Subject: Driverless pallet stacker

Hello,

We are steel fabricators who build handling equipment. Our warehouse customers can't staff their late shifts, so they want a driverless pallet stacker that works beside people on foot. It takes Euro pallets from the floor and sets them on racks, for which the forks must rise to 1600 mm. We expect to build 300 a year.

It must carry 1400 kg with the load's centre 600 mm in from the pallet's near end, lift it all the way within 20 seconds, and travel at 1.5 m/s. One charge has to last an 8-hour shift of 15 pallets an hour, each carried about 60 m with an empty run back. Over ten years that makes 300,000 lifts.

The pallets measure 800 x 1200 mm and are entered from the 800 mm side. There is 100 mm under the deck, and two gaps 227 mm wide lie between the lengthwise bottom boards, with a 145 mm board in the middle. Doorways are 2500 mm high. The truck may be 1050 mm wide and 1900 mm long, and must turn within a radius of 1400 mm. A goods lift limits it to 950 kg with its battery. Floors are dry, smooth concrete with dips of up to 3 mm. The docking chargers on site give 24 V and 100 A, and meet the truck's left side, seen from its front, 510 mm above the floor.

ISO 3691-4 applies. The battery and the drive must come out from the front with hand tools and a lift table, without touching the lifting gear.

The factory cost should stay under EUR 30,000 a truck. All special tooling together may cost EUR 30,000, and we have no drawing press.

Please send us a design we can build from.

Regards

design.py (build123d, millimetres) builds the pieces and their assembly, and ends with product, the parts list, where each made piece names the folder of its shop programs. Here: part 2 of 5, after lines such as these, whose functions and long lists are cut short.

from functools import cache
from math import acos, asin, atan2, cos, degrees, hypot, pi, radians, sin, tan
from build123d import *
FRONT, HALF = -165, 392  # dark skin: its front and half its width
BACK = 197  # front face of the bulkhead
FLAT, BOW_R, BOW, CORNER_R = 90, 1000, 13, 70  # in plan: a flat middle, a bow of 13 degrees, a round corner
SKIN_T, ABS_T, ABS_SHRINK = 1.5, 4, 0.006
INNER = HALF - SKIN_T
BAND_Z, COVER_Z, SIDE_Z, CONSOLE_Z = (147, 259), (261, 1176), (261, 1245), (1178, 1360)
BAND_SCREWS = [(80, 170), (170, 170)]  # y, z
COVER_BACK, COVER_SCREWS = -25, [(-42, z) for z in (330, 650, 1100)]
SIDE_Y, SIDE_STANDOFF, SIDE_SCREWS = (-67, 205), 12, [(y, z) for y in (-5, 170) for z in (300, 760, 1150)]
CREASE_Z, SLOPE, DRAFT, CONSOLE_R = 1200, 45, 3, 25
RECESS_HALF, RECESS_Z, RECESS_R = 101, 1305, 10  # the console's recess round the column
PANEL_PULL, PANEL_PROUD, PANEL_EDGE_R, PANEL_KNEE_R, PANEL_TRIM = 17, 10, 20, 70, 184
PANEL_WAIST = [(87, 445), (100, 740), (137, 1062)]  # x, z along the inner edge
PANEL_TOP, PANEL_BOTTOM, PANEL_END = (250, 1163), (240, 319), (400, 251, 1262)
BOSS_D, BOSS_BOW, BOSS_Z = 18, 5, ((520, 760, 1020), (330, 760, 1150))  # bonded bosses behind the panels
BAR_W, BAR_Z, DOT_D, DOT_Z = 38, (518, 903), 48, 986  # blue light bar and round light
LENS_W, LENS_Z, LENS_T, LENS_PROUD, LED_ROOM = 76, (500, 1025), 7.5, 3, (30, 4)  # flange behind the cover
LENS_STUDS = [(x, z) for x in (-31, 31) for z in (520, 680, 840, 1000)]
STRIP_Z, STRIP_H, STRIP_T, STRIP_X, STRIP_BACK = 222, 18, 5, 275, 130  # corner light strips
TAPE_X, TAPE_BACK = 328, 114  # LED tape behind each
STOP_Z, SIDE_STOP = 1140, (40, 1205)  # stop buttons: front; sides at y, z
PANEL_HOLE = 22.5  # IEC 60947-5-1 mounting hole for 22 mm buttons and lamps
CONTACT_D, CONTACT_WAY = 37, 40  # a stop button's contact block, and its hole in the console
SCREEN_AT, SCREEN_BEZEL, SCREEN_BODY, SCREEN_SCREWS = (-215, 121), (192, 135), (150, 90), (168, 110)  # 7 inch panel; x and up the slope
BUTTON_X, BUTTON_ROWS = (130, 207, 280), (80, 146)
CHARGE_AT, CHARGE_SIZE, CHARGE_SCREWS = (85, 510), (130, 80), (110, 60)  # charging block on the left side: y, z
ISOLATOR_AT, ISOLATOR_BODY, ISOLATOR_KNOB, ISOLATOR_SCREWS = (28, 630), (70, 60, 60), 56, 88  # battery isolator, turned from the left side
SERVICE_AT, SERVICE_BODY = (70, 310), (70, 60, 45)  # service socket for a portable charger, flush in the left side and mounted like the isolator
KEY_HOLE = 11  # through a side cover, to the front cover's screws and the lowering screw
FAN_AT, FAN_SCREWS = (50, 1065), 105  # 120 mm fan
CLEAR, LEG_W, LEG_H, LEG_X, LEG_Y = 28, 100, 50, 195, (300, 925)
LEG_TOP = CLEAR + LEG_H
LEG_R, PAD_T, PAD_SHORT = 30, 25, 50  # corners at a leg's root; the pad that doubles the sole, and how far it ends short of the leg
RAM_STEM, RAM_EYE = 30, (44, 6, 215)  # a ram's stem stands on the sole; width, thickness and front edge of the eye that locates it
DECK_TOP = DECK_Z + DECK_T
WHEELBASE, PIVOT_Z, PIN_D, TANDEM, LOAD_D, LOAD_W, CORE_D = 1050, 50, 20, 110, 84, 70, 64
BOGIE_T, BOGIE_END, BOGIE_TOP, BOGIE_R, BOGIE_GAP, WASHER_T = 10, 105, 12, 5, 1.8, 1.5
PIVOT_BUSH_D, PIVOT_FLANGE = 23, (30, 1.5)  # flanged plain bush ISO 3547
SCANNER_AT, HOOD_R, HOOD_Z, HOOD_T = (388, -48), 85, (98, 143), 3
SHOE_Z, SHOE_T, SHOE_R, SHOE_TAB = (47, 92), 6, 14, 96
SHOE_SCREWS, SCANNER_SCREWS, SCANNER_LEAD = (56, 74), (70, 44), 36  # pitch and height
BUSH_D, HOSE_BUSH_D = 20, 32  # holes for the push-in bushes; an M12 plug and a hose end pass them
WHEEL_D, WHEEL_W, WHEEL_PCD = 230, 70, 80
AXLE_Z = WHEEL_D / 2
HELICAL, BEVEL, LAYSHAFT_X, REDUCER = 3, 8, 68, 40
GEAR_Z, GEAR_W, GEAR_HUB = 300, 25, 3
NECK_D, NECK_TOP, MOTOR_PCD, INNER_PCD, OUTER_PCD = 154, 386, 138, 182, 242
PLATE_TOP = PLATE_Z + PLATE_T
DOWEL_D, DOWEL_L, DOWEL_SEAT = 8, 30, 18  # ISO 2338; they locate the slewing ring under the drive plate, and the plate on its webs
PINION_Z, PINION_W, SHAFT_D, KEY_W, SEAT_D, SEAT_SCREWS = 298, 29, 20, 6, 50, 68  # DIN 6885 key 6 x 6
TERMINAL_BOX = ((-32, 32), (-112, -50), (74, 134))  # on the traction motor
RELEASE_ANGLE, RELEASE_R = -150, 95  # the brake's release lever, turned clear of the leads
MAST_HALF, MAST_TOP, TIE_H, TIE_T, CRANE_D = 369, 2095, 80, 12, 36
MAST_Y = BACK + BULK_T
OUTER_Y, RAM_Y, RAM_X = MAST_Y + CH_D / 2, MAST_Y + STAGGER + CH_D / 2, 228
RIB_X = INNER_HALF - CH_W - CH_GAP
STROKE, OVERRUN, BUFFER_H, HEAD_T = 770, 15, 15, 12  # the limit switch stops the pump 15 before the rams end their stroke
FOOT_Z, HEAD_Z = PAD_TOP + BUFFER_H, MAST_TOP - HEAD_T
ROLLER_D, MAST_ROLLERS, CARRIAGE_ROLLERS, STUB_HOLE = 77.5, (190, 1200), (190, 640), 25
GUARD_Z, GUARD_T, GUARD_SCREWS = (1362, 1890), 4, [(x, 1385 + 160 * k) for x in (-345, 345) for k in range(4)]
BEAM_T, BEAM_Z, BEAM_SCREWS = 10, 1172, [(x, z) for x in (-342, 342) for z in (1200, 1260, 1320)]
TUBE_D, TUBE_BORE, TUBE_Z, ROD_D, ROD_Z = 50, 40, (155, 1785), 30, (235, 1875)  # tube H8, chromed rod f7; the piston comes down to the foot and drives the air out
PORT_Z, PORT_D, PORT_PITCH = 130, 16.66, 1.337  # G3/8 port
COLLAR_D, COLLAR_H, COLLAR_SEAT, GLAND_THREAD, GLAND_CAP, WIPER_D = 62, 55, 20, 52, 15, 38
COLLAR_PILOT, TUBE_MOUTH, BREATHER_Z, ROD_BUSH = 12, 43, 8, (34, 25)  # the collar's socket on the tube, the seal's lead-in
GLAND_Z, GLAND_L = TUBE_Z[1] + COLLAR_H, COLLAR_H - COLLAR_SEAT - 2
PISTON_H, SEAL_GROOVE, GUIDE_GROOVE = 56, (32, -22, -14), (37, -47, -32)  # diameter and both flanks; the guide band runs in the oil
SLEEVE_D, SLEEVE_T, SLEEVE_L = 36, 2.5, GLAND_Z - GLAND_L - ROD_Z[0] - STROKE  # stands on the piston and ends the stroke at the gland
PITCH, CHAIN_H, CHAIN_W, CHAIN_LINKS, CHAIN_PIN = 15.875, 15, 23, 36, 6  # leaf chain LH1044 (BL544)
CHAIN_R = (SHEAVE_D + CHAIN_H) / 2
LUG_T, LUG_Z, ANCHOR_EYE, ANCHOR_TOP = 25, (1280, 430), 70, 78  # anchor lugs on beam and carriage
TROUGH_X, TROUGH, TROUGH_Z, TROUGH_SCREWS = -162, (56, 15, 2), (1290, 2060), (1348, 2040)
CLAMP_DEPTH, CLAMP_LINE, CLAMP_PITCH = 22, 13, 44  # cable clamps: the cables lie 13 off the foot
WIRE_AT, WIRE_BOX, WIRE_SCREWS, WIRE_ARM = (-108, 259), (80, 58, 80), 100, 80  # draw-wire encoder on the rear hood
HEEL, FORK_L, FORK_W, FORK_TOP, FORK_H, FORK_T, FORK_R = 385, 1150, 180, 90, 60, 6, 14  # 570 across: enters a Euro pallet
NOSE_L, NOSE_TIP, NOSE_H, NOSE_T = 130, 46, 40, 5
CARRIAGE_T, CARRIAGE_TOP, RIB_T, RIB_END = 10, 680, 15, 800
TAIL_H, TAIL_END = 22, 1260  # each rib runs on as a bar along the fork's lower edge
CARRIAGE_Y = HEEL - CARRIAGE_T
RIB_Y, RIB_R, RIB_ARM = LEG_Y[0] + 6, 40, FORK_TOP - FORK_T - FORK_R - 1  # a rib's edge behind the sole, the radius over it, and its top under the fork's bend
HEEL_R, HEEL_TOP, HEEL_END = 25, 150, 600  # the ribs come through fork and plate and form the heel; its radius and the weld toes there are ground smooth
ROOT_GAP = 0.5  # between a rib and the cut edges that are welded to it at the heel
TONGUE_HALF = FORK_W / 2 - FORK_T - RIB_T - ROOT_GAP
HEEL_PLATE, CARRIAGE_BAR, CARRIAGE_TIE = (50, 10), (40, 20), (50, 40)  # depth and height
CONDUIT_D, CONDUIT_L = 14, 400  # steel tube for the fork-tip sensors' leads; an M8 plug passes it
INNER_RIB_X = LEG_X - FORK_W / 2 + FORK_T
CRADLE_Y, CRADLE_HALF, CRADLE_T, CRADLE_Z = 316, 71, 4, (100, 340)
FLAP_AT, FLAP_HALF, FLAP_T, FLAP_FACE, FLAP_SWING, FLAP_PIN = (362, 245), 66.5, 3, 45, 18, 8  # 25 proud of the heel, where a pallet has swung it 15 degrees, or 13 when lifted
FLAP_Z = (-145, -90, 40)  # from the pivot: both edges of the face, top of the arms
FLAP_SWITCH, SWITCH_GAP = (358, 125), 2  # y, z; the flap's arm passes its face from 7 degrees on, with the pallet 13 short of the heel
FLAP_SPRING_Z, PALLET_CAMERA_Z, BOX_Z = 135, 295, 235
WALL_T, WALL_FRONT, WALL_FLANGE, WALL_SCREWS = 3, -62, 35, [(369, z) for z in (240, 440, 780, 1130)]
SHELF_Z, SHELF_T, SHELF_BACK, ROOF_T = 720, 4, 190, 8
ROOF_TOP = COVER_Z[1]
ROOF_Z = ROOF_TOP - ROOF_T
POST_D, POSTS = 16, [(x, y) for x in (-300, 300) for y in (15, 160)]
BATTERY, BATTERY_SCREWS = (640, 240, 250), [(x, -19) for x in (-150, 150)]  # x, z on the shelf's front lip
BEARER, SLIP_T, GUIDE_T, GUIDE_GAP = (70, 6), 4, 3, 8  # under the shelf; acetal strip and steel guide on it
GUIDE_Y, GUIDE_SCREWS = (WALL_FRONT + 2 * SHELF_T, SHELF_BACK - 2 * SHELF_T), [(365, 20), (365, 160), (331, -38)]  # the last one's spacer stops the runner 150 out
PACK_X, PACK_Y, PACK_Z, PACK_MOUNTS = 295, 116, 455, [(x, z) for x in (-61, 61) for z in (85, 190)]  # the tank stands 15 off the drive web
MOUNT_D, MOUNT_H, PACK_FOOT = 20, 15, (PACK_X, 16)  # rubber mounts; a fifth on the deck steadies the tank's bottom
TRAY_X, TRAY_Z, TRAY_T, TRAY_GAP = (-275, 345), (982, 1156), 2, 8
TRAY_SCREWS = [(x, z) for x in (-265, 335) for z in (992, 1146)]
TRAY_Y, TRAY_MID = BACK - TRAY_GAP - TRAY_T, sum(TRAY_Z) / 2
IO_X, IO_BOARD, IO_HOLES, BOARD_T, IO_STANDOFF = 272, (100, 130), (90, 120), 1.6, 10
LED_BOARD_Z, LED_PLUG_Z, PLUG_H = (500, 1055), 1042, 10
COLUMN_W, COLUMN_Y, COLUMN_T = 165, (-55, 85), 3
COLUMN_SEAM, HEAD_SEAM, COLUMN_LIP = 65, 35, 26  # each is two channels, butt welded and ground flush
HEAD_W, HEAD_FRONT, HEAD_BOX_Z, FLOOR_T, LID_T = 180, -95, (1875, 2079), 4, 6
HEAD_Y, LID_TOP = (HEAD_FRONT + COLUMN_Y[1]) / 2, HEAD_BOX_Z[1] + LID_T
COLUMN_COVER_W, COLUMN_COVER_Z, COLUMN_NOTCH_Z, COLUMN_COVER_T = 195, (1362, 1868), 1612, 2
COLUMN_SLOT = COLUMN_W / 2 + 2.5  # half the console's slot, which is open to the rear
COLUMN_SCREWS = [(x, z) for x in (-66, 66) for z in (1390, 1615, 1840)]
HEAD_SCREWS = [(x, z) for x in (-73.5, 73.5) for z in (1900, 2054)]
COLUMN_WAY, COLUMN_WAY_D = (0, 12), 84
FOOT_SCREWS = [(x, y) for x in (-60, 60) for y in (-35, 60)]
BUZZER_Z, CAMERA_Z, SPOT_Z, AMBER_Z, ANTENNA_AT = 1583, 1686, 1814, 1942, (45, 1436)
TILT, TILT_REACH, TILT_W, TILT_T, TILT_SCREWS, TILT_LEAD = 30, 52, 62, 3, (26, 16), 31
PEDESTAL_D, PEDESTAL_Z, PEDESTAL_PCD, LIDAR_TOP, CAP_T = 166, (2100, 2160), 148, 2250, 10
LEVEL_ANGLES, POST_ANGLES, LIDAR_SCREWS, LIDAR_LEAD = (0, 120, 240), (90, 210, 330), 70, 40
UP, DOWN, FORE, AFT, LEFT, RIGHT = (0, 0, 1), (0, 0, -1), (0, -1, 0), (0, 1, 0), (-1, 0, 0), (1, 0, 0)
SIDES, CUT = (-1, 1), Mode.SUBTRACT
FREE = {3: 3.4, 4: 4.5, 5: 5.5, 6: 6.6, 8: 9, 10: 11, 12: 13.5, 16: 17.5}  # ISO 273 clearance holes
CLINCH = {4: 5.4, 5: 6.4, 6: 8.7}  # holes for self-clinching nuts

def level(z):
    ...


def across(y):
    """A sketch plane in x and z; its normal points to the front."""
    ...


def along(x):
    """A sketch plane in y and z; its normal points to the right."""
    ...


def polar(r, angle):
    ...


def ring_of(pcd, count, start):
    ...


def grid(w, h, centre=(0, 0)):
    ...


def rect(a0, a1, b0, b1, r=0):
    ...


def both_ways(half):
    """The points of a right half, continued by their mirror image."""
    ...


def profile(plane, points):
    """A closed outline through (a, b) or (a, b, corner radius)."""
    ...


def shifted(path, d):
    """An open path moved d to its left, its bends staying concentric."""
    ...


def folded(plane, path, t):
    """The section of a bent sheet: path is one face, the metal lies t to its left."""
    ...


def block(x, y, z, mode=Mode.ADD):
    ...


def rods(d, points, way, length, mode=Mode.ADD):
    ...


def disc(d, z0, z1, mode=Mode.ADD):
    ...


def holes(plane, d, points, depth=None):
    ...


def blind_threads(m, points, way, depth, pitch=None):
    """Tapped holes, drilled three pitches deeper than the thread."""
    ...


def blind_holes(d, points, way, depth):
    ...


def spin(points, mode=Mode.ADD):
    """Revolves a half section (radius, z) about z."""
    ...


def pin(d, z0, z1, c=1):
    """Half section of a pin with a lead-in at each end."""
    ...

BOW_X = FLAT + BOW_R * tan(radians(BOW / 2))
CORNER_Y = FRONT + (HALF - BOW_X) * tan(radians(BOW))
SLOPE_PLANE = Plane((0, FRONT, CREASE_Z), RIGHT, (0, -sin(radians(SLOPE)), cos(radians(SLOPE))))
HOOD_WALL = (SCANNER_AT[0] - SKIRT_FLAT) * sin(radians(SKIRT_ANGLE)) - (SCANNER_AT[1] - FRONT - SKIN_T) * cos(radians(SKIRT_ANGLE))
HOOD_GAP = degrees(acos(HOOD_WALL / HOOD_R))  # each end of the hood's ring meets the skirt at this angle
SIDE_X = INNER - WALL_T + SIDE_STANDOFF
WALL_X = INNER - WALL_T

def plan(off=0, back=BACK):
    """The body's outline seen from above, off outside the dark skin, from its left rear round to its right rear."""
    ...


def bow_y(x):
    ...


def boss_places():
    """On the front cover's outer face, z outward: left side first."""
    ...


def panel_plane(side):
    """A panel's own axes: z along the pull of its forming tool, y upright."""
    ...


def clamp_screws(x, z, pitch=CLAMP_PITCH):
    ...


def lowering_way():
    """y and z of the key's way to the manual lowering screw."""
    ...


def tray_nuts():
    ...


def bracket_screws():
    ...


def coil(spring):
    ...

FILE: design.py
def make_mast_guard():
    with BuildPart() as p:
        extrude(profile(Plane.XZ, rect(4 - MAST_HALF, MAST_HALF - 4, *GUARD_Z, 8)), GUARD_T)
        holes(Plane.XZ, 8, GUARD_SCREWS)  # room for the sheet to grow with heat
    return p.part


# ================================================================ rams
def tube(d, wall, length):
    with BuildPart() as p:
        with BuildSketch():
            Circle(d / 2)
            Circle(d / 2 - wall, mode=CUT)
        extrude(amount=length)
    return p.part


def make_ram_tube():
    with BuildPart() as p:
        add(tube(TUBE_D, (TUBE_D - TUBE_BORE) / 2, TUBE_Z[1] - TUBE_Z[0]))
        chamfer(p.edges().filter_by(GeomType.CIRCLE).group_by(Axis.Z)[-1].sort_by(SortBy.RADIUS)[0], (TUBE_MOUTH - TUBE_BORE) / 2)  # leads the seal in
    return p.part


def make_stop_sleeve():
    return tube(SLEEVE_D, SLEEVE_T, SLEEVE_L)


def make_ram_foot():  # bevelled for the weld to the tube
    top, port, r, s = TUBE_Z[0] - LEG_TOP, PORT_Z - LEG_TOP, TUBE_D / 2, TUBE_BORE / 2 - 0.1
    stem, shoulder = RAM_STEM / 2 - 0.3, PAD_T + RAM_EYE[1] + 3
    with BuildPart() as p:
        spin([(0, 0), (stem - 3, 0), (stem, 6), (stem, shoulder), (r - 1, shoulder), (r, shoulder + 1), (r, top - 3.5), (r - 3.5, top), (s, top), (s, top + 7), (s - 1, top + 8), (0, top + 8)])
        spin([(0, port - 8), (4, port - 5.6), (4, top + 8), (0, top + 8)], CUT)  # oil way
        rods(26, [(r - 4, 0, port)], RIGHT, 4, CUT)  # spot face for the bonded seal
        blind_threads(PORT_D, [(r - 4, 0, port)], LEFT, 14, PORT_PITCH)
    return p.part


def make_ram_collar():
    """Its socket centres it on the tube. Its bore is wider than the seal, which so passes the breather untouched."""
    r, t, b, socket = COLLAR_D / 2, GLAND_THREAD / 2, TUBE_MOUTH / 2, TUBE_D / 2 + 0.05
    with BuildPart() as p:
        spin([(b, 0), (socket, 0), (socket, 0.5 - COLLAR_PILOT), (socket + 0.5, -COLLAR_PILOT), (r - 1, -COLLAR_PILOT), (r, 1 - COLLAR_PILOT), (r, COLLAR_H - 0.5), (r - 0.5, COLLAR_H),
              (t + 1, COLLAR_H), (t, COLLAR_H - 1), (t, COLLAR_SEAT + 4), (t + 0.5, COLLAR_SEAT + 4), (t + 0.5, COLLAR_SEAT), (b + 1.5, COLLAR_SEAT), (b, COLLAR_SEAT - 6)])
        rods(5, [(0, 0, BREATHER_Z)], RIGHT, r, CUT)  # filtered breather of the room over the piston
    return p.part


def make_ram_gland():
    r, t, b, s, low = COLLAR_D / 2, GLAND_THREAD / 2, ROD_D / 2 + 0.25, WIPER_D / 2, -GLAND_L
    seat, step = ROD_BUSH[0] / 2, GLAND_CAP - 5
    with BuildPart() as p:
        spin([(b + 0.5, low), (t - 1.2, low), (t, low + 1.2), (t, -7), (t - 1.2, -7), (t - 1.2, -3), (t, -3), (t, 0), (r, 0), (r, GLAND_CAP - 1), (r - 1, GLAND_CAP),
              (s + 0.5, GLAND_CAP), (s, GLAND_CAP - 0.5), (s, step), (seat + 0.5, step), (seat, step - 0.5), (seat, step - ROD_BUSH[1]), (b, step - ROD_BUSH[1]), (b, low + 0.5)])
        blind_holes(4, [(s * 26.5, 0, GLAND_CAP) for s in SIDES], DOWN, 5)  # for a pin spanner
    return p.part


def make_piston_rod():
    length = ROD_Z[1] - ROD_Z[0]
    with BuildPart() as p:
        with BuildSketch():
            Circle(ROD_D / 2)
        extrude(amount=length)
        blind_threads(12, [(0, 0, 0)], UP, 26)
        blind_threads(12, [(0, 0, length)], DOWN, 26)
    return p.part


def make_piston():  # its stud M12 goes into the rod
    r = TUBE_BORE / 2 - 0.1
    grooves = [point for d, z0, z1 in (GUIDE_GROOVE, SEAL_GROOVE) for point in ((r, z0), (d / 2, z0), (d / 2, z1), (r, z1))]
    with BuildPart() as p:
        spin([(0, -PISTON_H), (r - 1, -PISTON_H), (r, 1 - PISTON_H), *grooves, (r, -1), (r - 1, 0), (4.7, 0), (4.7, 4), (6, 4), (6, 20.7), (4.7, 22), (0, 22)])
        blind_holes(4, [(s * 11, 0, -PISTON_H) for s in SIDES], UP, 5)  # for a pin spanner
    return p.part


def make_ram_lug():
    with BuildPart() as p:
        extrude(profile(Plane.XY, rect(-20, 20, MAST_Y - RAM_Y, -17)), 20)
        disc(TUBE_D, 0, 20, CUT)
        blind_threads(10, [(0, MAST_Y - RAM_Y, 10)], AFT, 19)
    return p.part


# ================================================================ carriage and forks
NOSE_Y, NOSE_ROOT = HEEL + FORK_L - NOSE_L, FORK_W / 2 - FORK_T
NOSE = [(NOSE_TIP, NOSE_L, 9 * NOSE_T), (NOSE_ROOT, 12, 2 * NOSE_T)]


def make_fork():
    w, low = FORK_W / 2, FORK_TOP - FORK_H
    with BuildPart() as p:
        extrude(folded(across(CARRIAGE_Y), both_ways([(w, FORK_TOP, FORK_R + FORK_T), (w, low)]), -FORK_T), CARRIAGE_Y - NOSE_Y)
        extrude(profile(level(FORK_TOP), rect(-42, 42, WHEELBASE - 95, WHEELBASE + 95, 12)), -FORK_T, mode=CUT)  # over the load rollers
        for s in SIDES:  # the ribs take the place of both bends at the heel
            block((s * TONGUE_HALF, s * w), (CARRIAGE_Y, HEEL_END + ROOT_GAP), (RIB_ARM, FORK_TOP), CUT)
    return p.part


def make_nose_plate():
    with BuildPart() as p:
        extrude(profile(Plane.XY, both_ways([*NOSE, (NOSE_ROOT, 0)])), FORK_T)
    return p.part


def make_nose_band():
    with BuildPart() as p:
        extrude(folded(Plane.XY, both_ways([*NOSE, (NOSE_ROOT, -45)]), -NOSE_T), -NOSE_H)
        block((-FORK_W, FORK_W), (-45, 0), (-FORK_R - 1, 0), CUT)  # the tails lie inside the fork, under its bends
        rods(12, [(0, NOSE_L, -NOSE_H / 2)], FORE, 15, CUT)  # fork-tip sensor, M12 x 1
    return p.part


def rib(front):
    """Stiffens the fork from inside, forms its heel and rises in front of the carriage plate; front: its leading edge from the top down."""
    low = FORK_TOP - FORK_H
    tail = [(TAIL_END - 20, low, 20), (TAIL_END, low + 12, 3), (TAIL_END, low + TAIL_H), (RIB_END, low + TAIL_H, 40), (RIB_END - 50, RIB_ARM, 20)]
    heel = [(HEEL_END, RIB_ARM), (HEEL_END, FORK_TOP, 5), (HEEL, FORK_TOP, HEEL_R), (HEEL, HEEL_TOP), (CARRIAGE_Y, HEEL_TOP)]
    return [(RIB_Y, low, 8), *tail, *heel, (CARRIAGE_Y, CARRIAGE_TOP), *front]


def make_outer_rib():
    with BuildPart() as p:
        y, (z0, z1) = RAM_Y - 36, CARRIAGE_ROLLERS
        waist = [(y, CARRIAGE_TOP, 15), (y, z1 - 45, 20), (y + 50, z1 - 110, 30), (y + 50, z0 + 110, 30), (y, z0 + 45, 20), (y - 10, FOOT_Z, 4), (RIB_Y, FOOT_Z, RIB_R)]
        extrude(profile(Plane.YZ, rib(waist)), RIB_T / 2, both=True)
        holes(Plane.YZ, STUB_HOLE, [(RAM_Y, z) for z in CARRIAGE_ROLLERS])
        holes(Plane.YZ, FLAP_PIN + 5, [FLAP_AT])
    return p.part


def make_inner_rib():
    with BuildPart() as p:
        front = [(CARRIAGE_Y - 30, CARRIAGE_TOP, 8), (LEG_Y[0] - 8, 200, 40), (LEG_Y[0] - 8, FOOT_Z, 20), (RIB_Y, FORK_TOP, RIB_R)]
        extrude(profile(Plane.YZ, rib(front)), RIB_T / 2, both=True)
        holes(Plane.YZ, FLAP_PIN + 5, [FLAP_AT])  # the flap's pin goes in here
        holes(Plane.YZ, 12, [FLAP_SWITCH])
    return p.part


def make_carriage_plate():
    w, notch = LEG_X + FORK_W / 2, HEEL_TOP + ROOT_GAP
    a, b, c = INNER_RIB_X - ROOT_GAP, LEG_X - TONGUE_HALF, LEG_X + TONGUE_HALF
    over_ribs = [(a, FORK_TOP), (a, notch), (b, notch), (b, FORK_TOP), (c, FORK_TOP), (c, notch), (w, notch)]
    with BuildPart() as p:
        extrude(profile(Plane.XZ, both_ways([(CRADLE_HALF, CRADLE_Z[1], 10), (CRADLE_HALF, FORK_TOP), *over_ribs, (w, CARRIAGE_TOP, 20)])), CARRIAGE_T)
        for x0, x1, z0, z1 in ((-245, -145, 170, 390), (145, 245, 170, 390), (-90, 90, 410, 580)):
            extrude(profile(Plane.XZ, rect(x0, x1, z0, z1, 25)), CARRIAGE_T, mode=CUT)
    return p.part


def make_carriage_tie():
    """Joins both heels and keeps the loaded forks parallel."""
    with BuildPart() as p:
        with BuildSketch(Plane.YZ):
            Rectangle(*CARRIAGE_TIE)
        extrude(amount=INNER_RIB_X, both=True)
    return p.part


def make_carriage_bar():
    """Lies on all four ribs and takes the inner ribs' pull out to the rollers."""
    depth, height = CARRIAGE_BAR
    with BuildPart() as p:
        with BuildSketch(Plane.YZ):
            Rectangle(depth, height, align=Align.MIN)
        extrude(amount=RIB_X, both=True)
        blind_threads(5, [(x, 0, z) for x, z in clamp_screws(TROUGH_X, height / 2)], AFT, 11)
        blind_threads(6, [(WIRE_AT[0], 0, height / 2)], AFT, 15)  # arm of the draw wire
    return p.part


def make_heel_plate():
    """Carries the pull in the fork's top on into both ribs."""
    with BuildPart() as p:
        with BuildSketch():
            Rectangle(RIB_X - INNER_RIB_X - 2 * RIB_T, HEEL_PLATE[0], align=(Align.CENTER, Align.MAX))
        extrude(amount=HEEL_PLATE[1])
    return p.part


def make_fork_conduit():
    return tube(CONDUIT_D, 1, CONDUIT_L)


def make_carriage_lug():
    x1, y1 = RIB_X - RIB_T - RAM_X, CARRIAGE_Y - RAM_Y - CHAIN_R
    with BuildPart() as p:
        extrude(profile(Plane.XY, [(-22, -18, 12), (x1, -18), (x1, y1), (-50, y1)]), LUG_T / 2, both=True)
        holes(Plane.XY, FREE[16], [(0, 0)])
    return p.part


def make_sensor_cradle():
    w, base = CRADLE_HALF + CRADLE_T, across(CRADLE_Y)
    with BuildPart() as p:
        extrude(folded(level(CRADLE_Z[0]), both_ways([(w, CRADLE_Y, 2 * CRADLE_T), (w, CARRIAGE_Y)]), CRADLE_T), CRADLE_Z[1] - CRADLE_Z[0])
        holes(Plane.YZ, FLAP_PIN + 0.3, [FLAP_AT])
        holes(Plane.YZ, 14, [FLAP_SWITCH])
        holes(base, 4, [(s * 48, BOX_Z) for s in SIDES])
        holes(base, FREE[5], [(0, FLAP_SPRING_Z)] + [(s * 20, PALLET_CAMERA_Z - 15) for s in SIDES])
        holes(base, BUSH_D, [(0, PALLET_CAMERA_Z + 12)])  # room for the camera's plug
    return p.part


def make_pallet_flap():
    """About its pivot. The upper toes rest on the cradle; the lower ones meet it only after a pallet has met the heel."""
    w, face, base, (z0, z1, top) = FLAP_HALF, FLAP_FACE + FLAP_T, CRADLE_Y + CRADLE_T - FLAP_AT[0], FLAP_Z
    toe = (base + 60 * sin(radians(FLAP_SWING))) / cos(radians(FLAP_SWING))
    with BuildPart() as p:
        extrude(folded(level(z0), both_ways([(w, face, 2 * FLAP_T), (w, base)]), -FLAP_T), top - z0)
        arm = [(face, z0), (12, z0), (12, -105, 6), (toe, -60), (toe, -52, 3), (-18, -42, 6), (-18, 15, 6), (base, 28), (base, top), (14, top, 8), (14, -60, 10), (34, z1, 4), (face, z1)]
        extrude(profile(Plane.YZ, arm), w, both=True, mode=Mode.INTERSECT)
        holes(Plane.YZ, FLAP_PIN + 0.3, [(0, 0)])
        holes(across(face), 5, [(0, FLAP_SPRING_Z - FLAP_AT[1])])  # flush-head clinch stud
    return p.part


def make_flap_pin():  # grooves for E-clips DIN 6799 6
    w, r = CRADLE_HALF + CRADLE_T + 0.2, FLAP_PIN / 2
    end = [(r, w), (3, w), (3, w + 0.8), (r, w + 0.8), (r, w + 3), (r - 0.5, w + 3.5), (0, w + 3.5)]
    with BuildPart() as p:
        spin(end + [(a, -z) for a, z in reversed(end)])
    return p.part


FLAP_SPRING = dict(wire=1.8, outer=24, active_coils=12, free_length=105, fitted_length=FLAP_AT[0] + FLAP_FACE - CRADLE_Y - CRADLE_T)


def make_spring_seat():  # tapped M5
    with BuildPart() as p:
        spin([(2.5, 0), (9.2, 0), (9.7, 0.5), (9.7, 4), (8, 8), (2.5, 8)])
    return p.part


def make_flap_spring():
    return coil(FLAP_SPRING)


# ================================================================ upper frame
def side_wall(side):
    path = [(side * INNER, WALL_FRONT), (side * INNER, BACK, 2 * WALL_T), (side * (INNER - WALL_FLANGE), BACK)]
    with BuildPart() as p:
        extrude(folded(level(DECK_TOP), path, side * WALL_T), ROOF_Z - DECK_TOP)
        for z0, z1 in [(250, 440)] * (side > 0) + [(790, 965)]:
            extrude(profile(along(side * INNER), rect(20, 145, z0, z1, 25)), WALL_T, both=True, mode=CUT)
        holes(Plane.YZ, 114, [FAN_AT])
        holes(Plane.YZ, CLINCH[5], COVER_SCREWS)
        holes(Plane.YZ, 7.1, SIDE_SCREWS)  # clinch standoffs
        holes(Plane.XZ, FREE[6], [(side * x, z) for x, z in WALL_SCREWS])
        if side > 0:
            holes(Plane.YZ, CLINCH[4], grid(FAN_SCREWS, FAN_SCREWS, FAN_AT))
            holes(Plane.YZ, KEY_HOLE, [lowering_way()])
            (x, z0), (_, z1) = PACK_MOUNTS[2:]
            extrude(profile(across(BACK), rect(PACK_X, PACK_X + x + MOUNT_D / 2 + 4, PACK_Z + z0 - MOUNT_D, PACK_Z + z1 + MOUNT_D, 5)), WALL_T, mode=CUT)  # room for the pack's mounts
        else:
            holes(Plane.YZ, ISOLATOR_KNOB + 1, [ISOLATOR_AT, SERVICE_AT])
            holes(Plane.YZ, CLINCH[6], grid(*CHARGE_SCREWS, CHARGE_AT) + [h for place in (ISOLATOR_AT, SERVICE_AT) for h in clamp_screws(*place, ISOLATOR_SCREWS)])
            extrude(profile(along(-INNER), rect(CHARGE_AT[0] - 40, CHARGE_AT[0] + 40, CHARGE_AT[1] - 28, CHARGE_AT[1] + 28, 8)), WALL_T, mode=CUT)
    return p.part


def make_side_wall_left():
    return side_wall(-1)


def make_side_wall_right():
    return side_wall(1)


def make_shelf_bearer():
    w, t = BEARER
    with BuildPart() as p:
        extrude(profile(Plane.XY, rect(WALL_X - w, WALL_X, *GUIDE_Y)), t / 2, both=True)
        holes(Plane.XY, 6, GUIDE_SCREWS)
    return p.part


def make_battery_shelf():
    """Screwed to its bearers; when it is out, the drive unit lifts out through the front."""
    w, lip = WALL_X - 6, WALL_X - BEARER[0] - 5
    with BuildPart() as p:
        extrude(folded(along(-lip), [(WALL_FRONT, -30), (WALL_FRONT, 0, 2 * SHELF_T), (SHELF_BACK, 0, 2 * SHELF_T), (SHELF_BACK, -30)], -SHELF_T), 2 * lip)
        extrude(profile(Plane.XY, rect(-w, w, GUIDE_Y[0] + 1, GUIDE_Y[1] - 1, 5)), -SHELF_T)
        for s in SIDES:
            extrude(profile(Plane.XY, rect(s * 130, s * 280, 0, 125, 25)), -SHELF_T, mode=CUT)  # the sheet is whole over the motor's leads
        holes(Plane.XY, FREE[6], both_ways(GUIDE_SCREWS))
        holes(across(WALL_FRONT), CLINCH[6], BATTERY_SCREWS, SHELF_T)
    return p.part


def make_battery_strip():
    """The battery slides on it."""
    with BuildPart() as p:
        extrude(profile(Plane.XY, rect(BATTERY[0] / 2 - 30, WALL_X - 10, *GUIDE_Y, 5)), SLIP_T / 2, both=True)
        holes(Plane.XY, FREE[6], GUIDE_SCREWS)
    return p.part


def make_battery_guide():
    """Leads the battery by its side and holds its runner down, so that it can't tip when drawn out."""
    x0, x1, (y0, y1) = BATTERY[0] / 2 + 1, WALL_X - 10, GUIDE_Y
    with BuildPart() as p:
        extrude(profile(Plane.XY, [(x0, y0 + 10, 5), (x0 + 6, y0, 3), (x1, y0, 5), (x1, y1, 5), (x0, y1, 5)]), GUIDE_T / 2, both=True)
        holes(Plane.XY, FREE[6], GUIDE_SCREWS)
    return p.part


def make_roof():
    with BuildPart() as p:
        tongue = [(40, FRONT + SKIN_T + 0.5, 10), (60, WALL_FRONT, 20)]  # backs the cover behind the stop button
        extrude(profile(Plane.XY, both_ways([*tongue, (INNER, WALL_FRONT, 3), (INNER, MAST_Y - BEAM_T - 1, 3)])), ROOF_T)
        for s in SIDES:
            extrude(profile(Plane.XY, rect(s * 125, s * 265, -15, 65, 20)), ROOF_T, mode=CUT)  # cable ways
        holes(Plane.XY, COLUMN_WAY_D, [COLUMN_WAY])
        holes(Plane.XY, FREE[8], FOOT_SCREWS)
    return p.part


def make_console_post():
    height = CONSOLE_Z[1] - ABS_T - ROOF_TOP
    with BuildPart() as p:
        with BuildSketch():
            Circle(POST_D / 2)
        extrude(amount=height)
        blind_threads(6, [(0, 0, height)], DOWN, 14)
    return p.part


def make_electronics_plate():
    with BuildPart() as p:
        extrude(profile(Plane.XZ, rect(*TRAY_X, *TRAY_Z, 5)), TRAY_T)
        holes(Plane.XZ, FREE[6], TRAY_SCREWS)
        holes(Plane.XZ, CLINCH[4], tray_nuts())
        holes(Plane.XZ, 4.2, grid(*IO_HOLES, (IO_X, TRAY_MID)))  # clinch standoffs
    return p.part


def make_io_board():
    with BuildPart() as p:
        with BuildSketch():
            RectangleRounded(*IO_BOARD, 3)
            with GridLocations(*IO_HOLES, 2, 2):
                Circle(1.6, mode=CUT)
        extrude(amount=BOARD_T)
    return p.part


# ================================================================ covers
def skin_solid(off, plane):
    with BuildPart() as p:
        extrude(profile(plane, plan(off, 400)), 1400)
    return p.part


def panel_outline(grow=0):
    """The right panel seen along its pull."""
    seen = lambda x, z: (x * cos(radians(PANEL_PULL)) + (bow_y(x) - 3) * sin(radians(PANEL_PULL)), z)
    waist, (end, low, high) = [seen(*p) for p in PANEL_WAIST], PANEL_END
    with BuildSketch() as drawn:
        with BuildLine():
            ThreePointArc(*waist)
            ThreePointArc(waist[2], seen(*PANEL_TOP), (end, high))
            Line((end, high), (end, low))
            ThreePointArc((end, low), seen(*PANEL_BOTTOM), waist[0])
        make_face()
        fillet(drawn.vertices().sort_by(Axis.X)[:2], PANEL_KNEE_R)
    with BuildSketch() as grown:
        with BuildLine() as rim:
            for arc in drawn.edges().filter_by(GeomType.CIRCLE):
                ThreePointArc(*[arc @ t + (arc @ t - arc.arc_center).normalized() * grow for t in (0, 0.5, 1)])
            Line(*[tuple(v) for v in rim.vertices().sort_by(Axis.X)[-2:]])
        make_face()
    return grown.sketch


def panel_form(wall):
    """The panel's forming tool, or with a wall the tool and the sheet that lies on it in one solid: the dark skin with a round-edged pad."""
    floor = Plane(panel_plane(1).location.inverse())
    with BuildPart() as p:
        extrude(level(60) * panel_outline(wall), 400)
        add(skin_solid(PANEL_PROUD - ABS_T + wall, floor), mode=Mode.INTERSECT)
        sides = p.faces().filter_by(lambda f: abs(f.normal_at().Z) < 1e-4)
        fillet([e for e in sides.edges() if e.bounding_box().min.Z > 61 and e.center().X < PANEL_END[0] - 5], PANEL_EDGE_R - ABS_T + wall)
        add(skin_solid(0.3 + wall, floor))
    return p.part


@cache
def make_orange_panel_right():
    with BuildPart() as p:
        add(panel_form(ABS_T))
        add(panel_form(0), mode=CUT)
        extrude(panel_outline(0.5), 500, mode=Mode.INTERSECT)
        split(bisect_by=level(PANEL_TRIM))
    return p.part


def make_orange_panel_left():
    with BuildPart() as p:
        add(mirror(make_orange_panel_right(), Plane.YZ, mode=Mode.PRIVATE))
    return p.part


def make_panel_boss():
    with BuildPart() as p:
        spin(pin(BOSS_D, 0, PANEL_PROUD - ABS_T - 0.1, 0.3))
        holes(Plane.XY, 4, [(0, 0)])
    return p.part


def lens_faces(plane, gap=0):
    with BuildSketch(plane) as sketch:
        with Locations((0, sum(BAR_Z) / 2)):
            SlotOverall(BAR_Z[1] - BAR_Z[0] + 2 * gap, BAR_W + 2 * gap, rotation=90)
        with Locations((0, DOT_Z)):
            Circle(DOT_D / 2 + gap)
    return sketch.sketch


def make_front_cover():
    face = across(FRONT)
    with BuildPart() as p:
        extrude(folded(level(COVER_Z[0]), plan(0, COVER_BACK), SKIN_T), COVER_Z[1] - COVER_Z[0])
        extrude(lens_faces(face, 0.4), -SKIN_T, mode=CUT)
        holes(face, PANEL_HOLE, [(0, STOP_Z)])
        holes(face, 4, LENS_STUDS)  # flush-head clinch studs
        holes(Plane.YZ, FREE[5], COVER_SCREWS)
        with Locations(*boss_places()):
            Hole(FREE[5] / 2, 2 * SKIN_T)
    return p.part


def make_light_lens():
    with BuildPart() as p:
        extrude(profile(Plane.XY, rect(-LENS_W / 2, LENS_W / 2, *LENS_Z, 6)), -LENS_T)
        extrude(lens_faces(Plane.XY), SKIN_T + LENS_PROUD)
        extrude(profile(level(-LENS_T), rect(-LED_ROOM[0] / 2, LED_ROOM[0] / 2, LENS_Z[0] + 8, LENS_Z[1] - 8, 8)), LED_ROOM[1], mode=CUT)
        holes(Plane.XY, FREE[4], LENS_STUDS)
    return p.part


def make_led_board():
    with BuildPart() as p:
        extrude(profile(Plane.XY, rect(-LENS_W / 2, LENS_W / 2, *LED_BOARD_Z, 3)), BOARD_T)
        holes(Plane.XY, 4.3, LENS_STUDS)
    return p.part


def strip_line(off, x=STRIP_X, back=STRIP_BACK):
    """The right light strip's path on the base band."""
    return shifted([(x, FRONT + (x - BOW_X) * tan(radians(BOW))), (HALF, CORNER_Y, CORNER_R), (HALF, back)], -off)


def make_base_band():
    with BuildPart() as p:
        extrude(folded(level(BAND_Z[0]), plan(), SKIN_T), BAND_Z[1] - BAND_Z[0])
        for s in SIDES:  # the LED tapes lie in these slots
            extrude(folded(level(STRIP_Z), [(s * x, y, r) for x, y, r in strip_line(3, TAPE_X - 4, TAPE_BACK + 4)], s * 8), 5.5, both=True, mode=CUT)
        holes(Plane.YZ, FREE[5], BAND_SCREWS)
    return p.part


def make_strip_lens():
    with BuildPart() as p:
        extrude(folded(Plane.XY, strip_line(0.1), -STRIP_T), STRIP_H / 2, both=True)
        fillet(p.edges().filter_by(lambda e: abs(e.length - STRIP_T) < 0.01), 8)
    return p.part

def side_cover(side):
    out, rim, r = side * (SIDE_X + SKIN_T), side * (HALF + 0.5), 2 * SKIN_T
    (y0, y1), (z0, z1), relief = SIDE_Y, SIDE_Z, r + 0.5
    with BuildPart() as p:
        extrude(folded(level(z0 + relief), [(rim, y0), (out, y0, r), (out, y1, r), (rim, y1)], side * SKIN_T), z1 - z0 - 2 * relief)
        extrude(folded(across(y1 - relief), [(rim, z0), (out, z0, r), (out, z1, r), (rim, z1)], side * SKIN_T), y1 - y0 - 2 * relief)
        with BuildSketch(along(out)):  # vents
            with Locations(FAN_AT), GridLocations(1, 14, 1, 8):
                SlotOverall(110, 6)
        extrude(amount=SKIN_T, both=True, mode=CUT)
        holes(along(out), PANEL_HOLE, [SIDE_STOP])
        holes(along(out), FREE[5], SIDE_SCREWS)
        holes(along(out), KEY_HOLE, COVER_SCREWS + [lowering_way()] * (side > 0))
        if side < 0:
            (y, z), (w, h) = CHARGE_AT, CHARGE_SIZE
            holes(along(out), ISOLATOR_KNOB + 2, [ISOLATOR_AT, SERVICE_AT])
            extrude(profile(along(out), rect(y - w / 2 - 1, y + w / 2 + 1, z - h / 2 - 1, z + h / 2 + 1, 11)), SKIN_T, mode=CUT)
    return p.part


def make_side_cover_left():
    return side_cover(-1)


def make_side_cover_right():
    return side_cover(1)


def console_form(inset, below=0, back=260):
    """The console as a solid, inset under its outer face."""
    z0, z1, lean = CONSOLE_Z[0] - below, CONSOLE_Z[1] - inset, tan(radians(DRAFT))
    with BuildPart() as p:
        loft([profile(level(z), plan(-inset - (z - CONSOLE_Z[0]) * lean, back - (z - z0) * lean)) for z in (z0, z1)], ruled=True)
        split(bisect_by=SLOPE_PLANE.offset(-inset), keep=Keep.BOTTOM)
        tops = p.faces().filter_by(lambda f: f.normal_at().Z > 0.5)
        fillet([e for e in tops.edges() if e.center().Y < back - 20], CONSOLE_R - inset)
        w, floor = RECESS_HALF + inset, RECESS_Z - inset
        extrude(profile(across(FRONT), both_ways([(w, floor, RECESS_R + 2 + inset), (w + 100 * lean, floor + 100)])), -500, mode=CUT)
        fillet([e for e in p.edges() if abs(e.center().X) < 1 and abs(e.center().Z - floor) < 0.01 and e.center().Y < 0], RECESS_R - inset)  # runs on round the whole rim
    return p.part


def console_windows():
    """Seen from above: the column's slot, along which the console slides off forward, and the screen's opening."""
    (x, v), (w, h), run = SCREEN_AT, SCREEN_BODY, cos(radians(SLOPE))
    return [rect(-COLUMN_SLOT, COLUMN_SLOT, COLUMN_Y[0] - 2.5, MAST_Y + 10, 7),
            rect(x - w / 2 - 3, x + w / 2 + 3, FRONT + (v - h / 2 - 2) * run, FRONT + (v + h / 2 + 2 + ABS_T) * run, 9)]


def make_console():
    with BuildPart() as p:
        add(console_form(0))
        add(console_form(ABS_T, 5, 280), mode=CUT)
        split(bisect_by=across(MAST_Y - BEAM_T - 0.5))
        for window in console_windows():
            extrude(profile(level(CONSOLE_Z[1]), window), -150, mode=CUT)
        holes(SLOPE_PLANE, PANEL_HOLE, [(x, v) for v in BUTTON_ROWS for x in BUTTON_X], 2 * ABS_T)
        holes(SLOPE_PLANE, FREE[4], grid(*SCREEN_SCREWS, SCREEN_AT), 2 * ABS_T)
        holes(level(CONSOLE_Z[1]), 8, POSTS)
        holes(Plane.YZ, CONTACT_WAY, [SIDE_STOP])
    return p.part


# ================================================================ scanner guards
def guard_disc(z, t, back):
    with BuildSketch(level(z)) as sketch:
        Circle(HOOD_R)
        with Locations((0, back)):
            Rectangle(2 * HOOD_R, HOOD_R, align=(Align.CENTER, Align.MIN), mode=CUT)
    extrude(sketch.sketch, t)


def make_scanner_hood():
    """Welded to the skirt with its ring, so that it bears a foot."""
    with BuildPart() as p:
        guard_disc(HOOD_Z[1], -HOOD_T, HOOD_WALL)
        holes(Plane.XY, FREE[5], grid(*SCANNER_SCREWS))
        holes(Plane.XY, BUSH_D, [(0, SCANNER_LEAD)])
    return p.part


def make_scanner_shoe():
    """Screwed on; the scanner drops out when it is off."""
    z0, z1 = SHOE_Z
    with BuildPart() as p:
        guard_disc(z0, SHOE_T, HOOD_WALL - SHOE_R - 4)
        extrude(folded(along(-SHOE_TAB / 2), [(0, z0), (HOOD_WALL, z0, SHOE_R), (HOOD_WALL, z1)], SHOE_T), SHOE_TAB)
        holes(Plane.XZ, 6, [(s * SHOE_SCREWS[0] / 2, SHOE_SCREWS[1]) for s in SIDES])
    return p.part


def make_hood_ring():
    with BuildPart() as p:
        with BuildSketch(Plane.XY.rotated((0, 0, 90 + HOOD_GAP)) * Plane.XZ.location):
            with Locations((HOOD_R, HOOD_Z[0])):
                Rectangle(HOOD_T, HOOD_Z[1] - HOOD_T - HOOD_Z[0], align=(Align.MAX, Align.MIN))
        revolve(axis=Axis.Z, revolution_arc=360 - 2 * HOOD_GAP)
    return p.part


# ================================================================ sensor column
COLUMN_Z = (ROOF_TOP, HEAD_BOX_Z[0] - FLOOR_T)


def trunk_half(width, web, seam, z):
    extrude(folded(level(z[0]), both_ways([(width / 2, web, 2 * COLUMN_T), (width / 2, seam)]), COLUMN_T if seam > web else -COLUMN_T), z[1] - z[0])


def trunk_back(width, seam, z, cover_z, screws):
    with BuildPart() as p:
        trunk_half(width, COLUMN_Y[1], seam, z)
        extrude(profile(across(COLUMN_Y[1]), rect(COLUMN_LIP - width / 2, width / 2 - COLUMN_LIP, cover_z[0] + 12, cover_z[1] - 12, 10)), COLUMN_T, mode=CUT)
        holes(Plane.XZ, CLINCH[5], screws)
    return p.part


def make_column():
    face = across(COLUMN_Y[0])
    with BuildPart() as p:
        trunk_half(COLUMN_W, COLUMN_Y[0], COLUMN_SEAM, COLUMN_Z)
        holes(face, PANEL_HOLE, [(0, BUZZER_Z)])
        holes(face, CLINCH[5], bracket_screws())
        holes(face, BUSH_D, [(0, z + TILT_LEAD) for z in (CAMERA_Z, SPOT_Z)])
        holes(Plane.YZ, PANEL_HOLE, [ANTENNA_AT])
    return p.part


def make_column_back():
    return trunk_back(COLUMN_W, COLUMN_SEAM, COLUMN_Z, COLUMN_COVER_Z, COLUMN_SCREWS)


def make_column_foot():
    w = COLUMN_W / 2 - COLUMN_T
    with BuildPart() as p:
        extrude(profile(Plane.XY, rect(-w, w, COLUMN_Y[0] + COLUMN_T, COLUMN_Y[1] - COLUMN_T, 5)), ROOF_T)
        holes(Plane.XY, COLUMN_WAY_D, [COLUMN_WAY])
        holes(Plane.XY, 8, FOOT_SCREWS)
    return p.part


def make_column_cover():
    w, (z0, z1), n, t = COLUMN_COVER_W / 2, COLUMN_COVER_Z, COLUMN_NOTCH_Z, COLUMN_COVER_T
    neck, foot = COLUMN_SLOT + 4, RECESS_Z + 2  # its foot closes the console's slot
    outline = [(neck, foot), (neck, z0, 2), (w, z0, 3), (w, n - 6, 2), (w - 10, n - 6, 3), (w - 10, n + 6, 3), (w, n + 6, 2), (w, z1, 8)]
    with BuildPart() as p:
        extrude(folded(along(-w), [(0, z1), (0, foot, 2 * t), (MAST_Y - BEAM_T - COLUMN_Y[1] - 2, foot)], t), 2 * w)
        extrude(profile(Plane.XZ, both_ways(outline)), -MAST_Y, mode=Mode.INTERSECT)
        holes(Plane.XZ, FREE[5], COLUMN_SCREWS)
    return p.part


def head_outline():
    return profile(Plane.XY, rect(-HEAD_W / 2, HEAD_W / 2, HEAD_FRONT - HEAD_Y, COLUMN_Y[1] - HEAD_Y, 2 * COLUMN_T))


def make_head_floor():
    with BuildPart() as p:
        extrude(head_outline(), FLOOR_T)
        holes(Plane.XY, 90, [(0, 20)])
    return p.part


def make_head_box():
    with BuildPart() as p:
        trunk_half(HEAD_W, HEAD_FRONT, HEAD_SEAM, HEAD_BOX_Z)
        holes(Plane.YZ, PANEL_HOLE, [(HEAD_Y, AMBER_Z)])
    return p.part


def make_head_back():
    return trunk_back(HEAD_W, HEAD_SEAM, HEAD_BOX_Z, HEAD_BOX_Z, HEAD_SCREWS)


def make_head_lid():
    with BuildPart() as p:
        extrude(head_outline(), LID_T)
        holes(Plane.XY, FREE[6], [polar(PEDESTAL_PCD / 2, a) for a in LEVEL_ANGLES])
        holes(Plane.XY, BUSH_D, [(LIDAR_LEAD, 0)])
    return p.part


def make_head_cover():
    with BuildPart() as p:
        extrude(profile(Plane.XZ, rect(6 - HEAD_W / 2, HEAD_W / 2 - 6, *HEAD_BOX_Z, 4)), -COLUMN_COVER_T)
        holes(Plane.XZ, FREE[5], HEAD_SCREWS)
    return p.part


def make_tilt_bracket():
    w, reach = TILT_W / 2 + TILT_T, TILT_REACH + 14
    with BuildPart() as p:
        extrude(folded(Plane.XY, [(1, 0), (w, 0, 2 * TILT_T), (w, -reach)], -TILT_T), 16, both=True)
        fillet(p.edges().filter_by(Axis.X).group_by(Axis.Y)[0], 14)
        holes(Plane.YZ, FREE[5], [(-TILT_REACH, 0)])
        holes(Plane.XZ, FREE[5], grid(*TILT_SCREWS)[2:])
    return p.part


def make_lidar_pedestal():
    h, r, room = PEDESTAL_Z[1] - PEDESTAL_Z[0], PEDESTAL_D / 2, 64
    with BuildPart() as p:
        spin([(10, h), (r - 3, h), (r, h - 3), (r, 2), (r - 2, 0), (room + 1, 0), (room, 1), (room, h - 8), (10, h - 8)])
        extrude(profile(Plane.XZ, rect(-28, 28, 14, 34, 6.5)), r, both=True, mode=CUT)  # hand holes to the lidar's plug
        blind_threads(6, [(*polar(PEDESTAL_PCD / 2, a), 0) for a in LEVEL_ANGLES], UP, 16)
        blind_threads(6, [(*polar(PEDESTAL_PCD / 2, a), h) for a in POST_ANGLES], DOWN, 15)
        holes(Plane.XY, FREE[5], [(0, s * LIDAR_SCREWS / 2) for s in SIDES])
        holes(Plane.XY, 16, [(LIDAR_LEAD, 0)])
    return p.part


def make_lidar_cap():
    with BuildPart() as p:
        with BuildSketch():
            Circle(PEDESTAL_D / 2)
        extrude(amount=CAP_T)
        with Locations(*[(*polar(PEDESTAL_PCD / 2, a), CAP_T) for a in POST_ANGLES]):
            CounterSinkHole(FREE[6] / 2, 6.72, counter_sink_angle=90)
    return p.part


# ================================================================ standard parts
def hexagon(flats, z0, z1, mode=Mode.ADD):
    extrude(profile(level(z0), ring_of(flats / cos(pi / 6), 6, 0)), z1 - z0, mode=mode)


@cache
def screw(name):
    """ISO 4762 cap, ISO 7380 button and ISO 10642 countersunk screws; the shank points to -z."""
    kind, size = name.split(" M")
    m, length = (int(v) for v in size.split("x"))
    r, c = m / 2, min(0.12 * m, 0.6)
    with BuildPart() as p:
        if kind == "ISO4762":
            d, top, key = {3: 5.5, 4: 7, 5: 8.5, 6: 10, 8: 13, 10: 16, 12: 18}[m], m, {3: 2.5, 4: 3, 5: 4, 6: 5, 8: 6, 10: 8, 12: 10}[m]
            head = [(r, 0), (d / 2, 0), (d / 2, 0.9 * m), (d / 2 - 0.1 * m, m)]
        elif kind == "ISO7380":
            d, top, key = {3: 5.7, 4: 7.6, 5: 9.5, 6: 10.5}[m], 0.55 * m, {3: 2, 4: 2.5, 5: 3, 6: 4}[m]
            head = [(r, 0), (d / 2, 0), (d / 2, 0.6 * top, 0.3 * top), (0.62 * key, top)]
        else:
            top, key = 0, {6: 4, 10: 6}[m]
            head = [(r, -0.62 * m), (1.12 * m, 0)]
        spin([(0, -length), (r - c, -length), (r, c - length), *head, (0, top)])
        hexagon(key, top - 0.4 * m, top, CUT)
    return p.part


def nut(m, flats, height):
    with BuildPart() as p:
        hexagon(flats, 0, height)
        spin([(m / 2, 0), (flats * 0.49, 0), (flats * 0.6, flats * 0.08), (flats * 0.6, height - flats * 0.08), (flats * 0.49, height), (m / 2, height)], Mode.INTERSECT)
    return p.part


def ring(bore, d, length, z=0):
    with BuildPart() as p:
        spin(rect(bore / 2, d / 2, z, z + length))
    return p.part


def round_bar(d, length):
    with BuildPart() as p:
        spin(pin(d, 0, length, 0.12 * d))
    return p.part


def dowel():
    with BuildPart() as p:
        spin(pin(DOWEL_D, 0, DOWEL_L, 0.8))
    return p.part


def circlip(groove, d, thick):
    with BuildPart() as p:
        spin(rect(groove / 2, d / 2, 0, thick))
        block((0, d), (-0.2 * groove, 0.2 * groove), (0, thick), CUT)
    return p.part


def u_cup():
    b, r = SEAL_GROOVE[0] / 2, TUBE_BORE / 2
    with BuildPart() as p:
        spin([(b, 0), (b + 1.3, 0), (b + 2, 4), (r - 0.9, 0), (r + 0.5, 0), (r, 7), (b, 7)])
    return p.part


def clinch_nut(m):
    d, height = {4: (7.9, 2), 5: (8.7, 2), 6: (11, 4)}[m]
    with BuildPart() as p:
        spin([(m / 2, -0.9), (CLINCH[m] / 2, -0.9), (CLINCH[m] / 2, 0), (d / 2, 0), (d / 2, height), (m / 2, height)])
    return p.part


def cable_bush(hole):
    r = hole / 2
    with BuildPart() as p:
        spin([(r - 2, -6), (r, -6), (r, 0), (r + 1.5, 0), (r + 1.5, 1.5), (r - 2, 1.5)])
    return p.part


def blanking_plug(hole):  # two ribs grip the hole
    r = hole / 2
    ribs = [point for z in (-8, -4) for point in ((r - 0.5, z), (r + 0.25, z + 2.5), (r - 0.5, z + 2.5))]
    with BuildPart() as p:
        spin([(r - 3, -8), *ribs, (r - 0.5, 0), (r + 2, 0), (r + 2, 2, 1), (0, 2), (0, 0), (r - 3, 0)])
    return p.part


def cable_clamp(lines, pitch=CLAMP_PITCH):  # lines: x and diameter; two halves, drawn as one
    with BuildPart() as p:
        extrude(profile(Plane.XY, rect(-pitch / 2 - 6, pitch / 2 + 6, -8, 8, 3)), CLAMP_DEPTH)
        for x, d in lines:
            holes(Plane.XZ, d, [(x, CLAMP_LINE)])
        holes(Plane.XY, FREE[5], clamp_screws(0, 0, pitch))
    return p.part


def buffer():
    with BuildPart() as p:
        spin([(0, -10), (3, -10), (3, 0), (12.5, 0), (12.5, BUFFER_H, 3), (0, BUFFER_H)])
    return p.part


def bobbin():
    with BuildPart() as p:
        spin([(0, -6), (3, -6), (3, 0), (MOUNT_D / 2, 0), (MOUNT_D / 2, MOUNT_H), (3, MOUNT_H), (3, 6), (0, 6)])
    return p.part


def shoulder_screw(d, length):  # ISO 7379
    m, thread_l, head, head_h, key = {10: (8, 13, 16, 7, 5), 12: (10, 16, 18, 9, 6)}[d]
    with BuildPart() as p:
        spin([(0, -thread_l), (m / 2, -thread_l), (m / 2, 0), (d / 2, 0), (d / 2, length), (head / 2, length), (head / 2, length + head_h), (0, length + head_h)])
        hexagon(key, length + head_h / 2, length + head_h, CUT)
    return p.part


def clevis_pin():
    with BuildPart() as p:
        r = CHAIN_PIN / 2
        spin([(0, -17), (4.5, -17), (4.5, -15), (r, -15), (r, 15.2), (2.5, 15.2), (2.5, 15.95), (r, 15.95), (r, 18), (0, 18)])
    return p.part


# ================================================================ bought units of the running gear
def tyre(bore, d, width, c):
    with BuildPart() as p:
        spin([(bore / 2, -width / 2), (d / 2, -width / 2, c), (d / 2, width / 2, c), (bore / 2, width / 2)])
    return p.part


def roller_core():
    w, r, seat = LOAD_W / 2, CORE_D / 2, 46.99 / 2  # K7 seats for bearings 6204
    end = [(r, w), (seat + 0.5, w), (seat, w - 0.5), (seat, w - 14), (20.5, w - 14)]
    with BuildPart() as p:
        spin(end + [(a, -z) for a, z in reversed(end)])
    return p.part


def pivot_bush():
    (flange, t), b, r = PIVOT_FLANGE, PIN_D / 2, PIVOT_BUSH_D / 2
    with BuildPart() as p:
        spin([(b, -BOGIE_T), (r - 0.5, -BOGIE_T), (r, 0.8 - BOGIE_T), (r, 0), (flange / 2, 0), (flange / 2, t), (b + 1, t), (b, t - 1)])
    return p.part


def wheel_centre():
    w = WHEEL_W / 2
    with BuildPart() as p:
        spin([(25, -22), (87, -22, 5), (87, -w), (95, -w), (95, w), (87, w), (87, -10, 5), (25, -10)])
        holes(Plane.XY, FREE[12], ring_of(WHEEL_PCD, 5, 0))
    return p.part


def gearbox_case():
    axle = lambda x: [(x, 0, AXLE_Z)]
    with BuildPart() as p:
        extrude(profile(level(AXLE_Z), rect(42, 100, -36, 36, 14)), 125)
        rods(170, axle(42), RIGHT, 46)
        rods(96, axle(88), RIGHT, 22)
        rods(84, axle(8), RIGHT, 34)
        rods(114, [(LAYSHAFT_X, 0, 238)], UP, 44)
        disc(90, 238, 276)
        disc(204, 276, GEAR_Z)
        disc(NECK_D - 0.1, GEAR_Z, NECK_TOP)
        rods(154, axle(46), RIGHT, 36, CUT)  # oil room of the crown wheel
        rods(68, axle(15), RIGHT, 88, CUT)
        rods(62, axle(8), RIGHT, 7, CUT)
        rods(25.2, [(LAYSHAFT_X, 0, 170)], UP, 78, CUT)
        rods(106, [(LAYSHAFT_X, 0, 246)], UP, 26, CUT)  # helical stage
        disc(36.2, 246, 340, CUT)
        disc(95, 340, NECK_TOP, CUT)
        rods(10, [(x, y, GEAR_Z) for x, y in ring_of(INNER_PCD, 8, 22.5)], DOWN, 21, CUT)
        rods(8, [(x, y, NECK_TOP) for x, y in ring_of(MOTOR_PCD, 4, 45)], DOWN, 18, CUT)
    return p.part


def gearbox_input():
    with BuildPart() as p:
        spin([(0, 248), (16.7, 248), (16.7, 272), (18, 272), (18, 376), (9.5, 376), (9.5, 344), (0, 344)])
        block((0, 12.3), (-3, 3), (346, 376), CUT)
    return p.part


def gearbox_layshaft():
    with BuildPart() as p:
        spin([(0, 166), (6.5, 166), (9, 188), (9, 194), (12.5, 194), (12.5, 248), (50.7, 248), (50.7, 270), (0, 270)])
    return p.part


def gearbox_output():
    with BuildPart() as p:
        spin([(0, -20), (24.95, -20), (24.95, -10), (53, -10), (53, 6), (20, 6), (20, 34), (26, 34), (26, 48), (72, 48), (72, 58.5), (51, 61), (51, 56), (26, 56), (26, 84), (20, 84), (20, 102), (0, 102)])
        holes(Plane.XY, 12, ring_of(WHEEL_PCD, 5, 0), 12)
    return p.part


def taper_ring(cup):  # bearing 32008, 40 x 68 x 19
    with BuildPart() as p:
        spin([(28.1, 0), (34, 0), (34, 18), (32.1, 18)] if cup else [(20, 0), (28, 0), (32, 18), (20, 18)])
    return p.part


def traction_stator():
    with BuildPart() as p:
        spin([(10, -3), (47.45, -3), (47.45, 0), (77, 0), (77, 12), (57, 12), (57, 164), (10, 164), (10, 152), (35, 152), (35, 24), (10, 24)])
        with BuildSketch(level(26)):
            with PolarLocations(56, 24):
                Rectangle(8, 5)
        extrude(amount=126)
        block(*TERMINAL_BOX)
        holes(Plane.XY, FREE[8], ring_of(MOTOR_PCD, 4, 45), 12)
    return p.part


def traction_rotor():
    with BuildPart() as p:
        spin([(0, -40), (9.5, -40), (9.5, 0), (9.9, 0), (9.9, 26), (34.4, 26), (34.4, 150), (9.9, 150), (9.9, 168), (46, 168), (46, 176), (9.9, 176), (9.9, 200), (5, 200), (5, 228), (0, 228)])
        block((0, 12), (-3, 3), (-38, -13))  # key 6 x 6
    return p.part


def traction_brake():
    with BuildPart() as p:
        spin([(48, 164), (58, 164), (58, 204, 3), (10.5, 204), (10.5, 176.3), (48, 176.3)])
    return p.part


def release_lever():
    """Lifted, it draws the armature off by two bolts and latches; its switch then bars driving."""
    with BuildPart() as p:
        spin(rect(33, 50, 204, 209))
        extrude(profile(level(204), rect(40, RELEASE_R, -8, 8, 5)), 5)
        rods(10, [(0, s * 41.5, 209) for s in SIDES], UP, 5)
    return p.part


def traction_encoder():
    with BuildPart() as p:
        spin([(5.1, 204), (29, 204), (29, 238, 4), (0, 238), (0, 230), (5.1, 230)])
    return p.part


SHAFT_END, SHAFT_SHOULDER = PINION_Z + 1 - PLATE_TOP, PINION_Z + PINION_W - PLATE_TOP
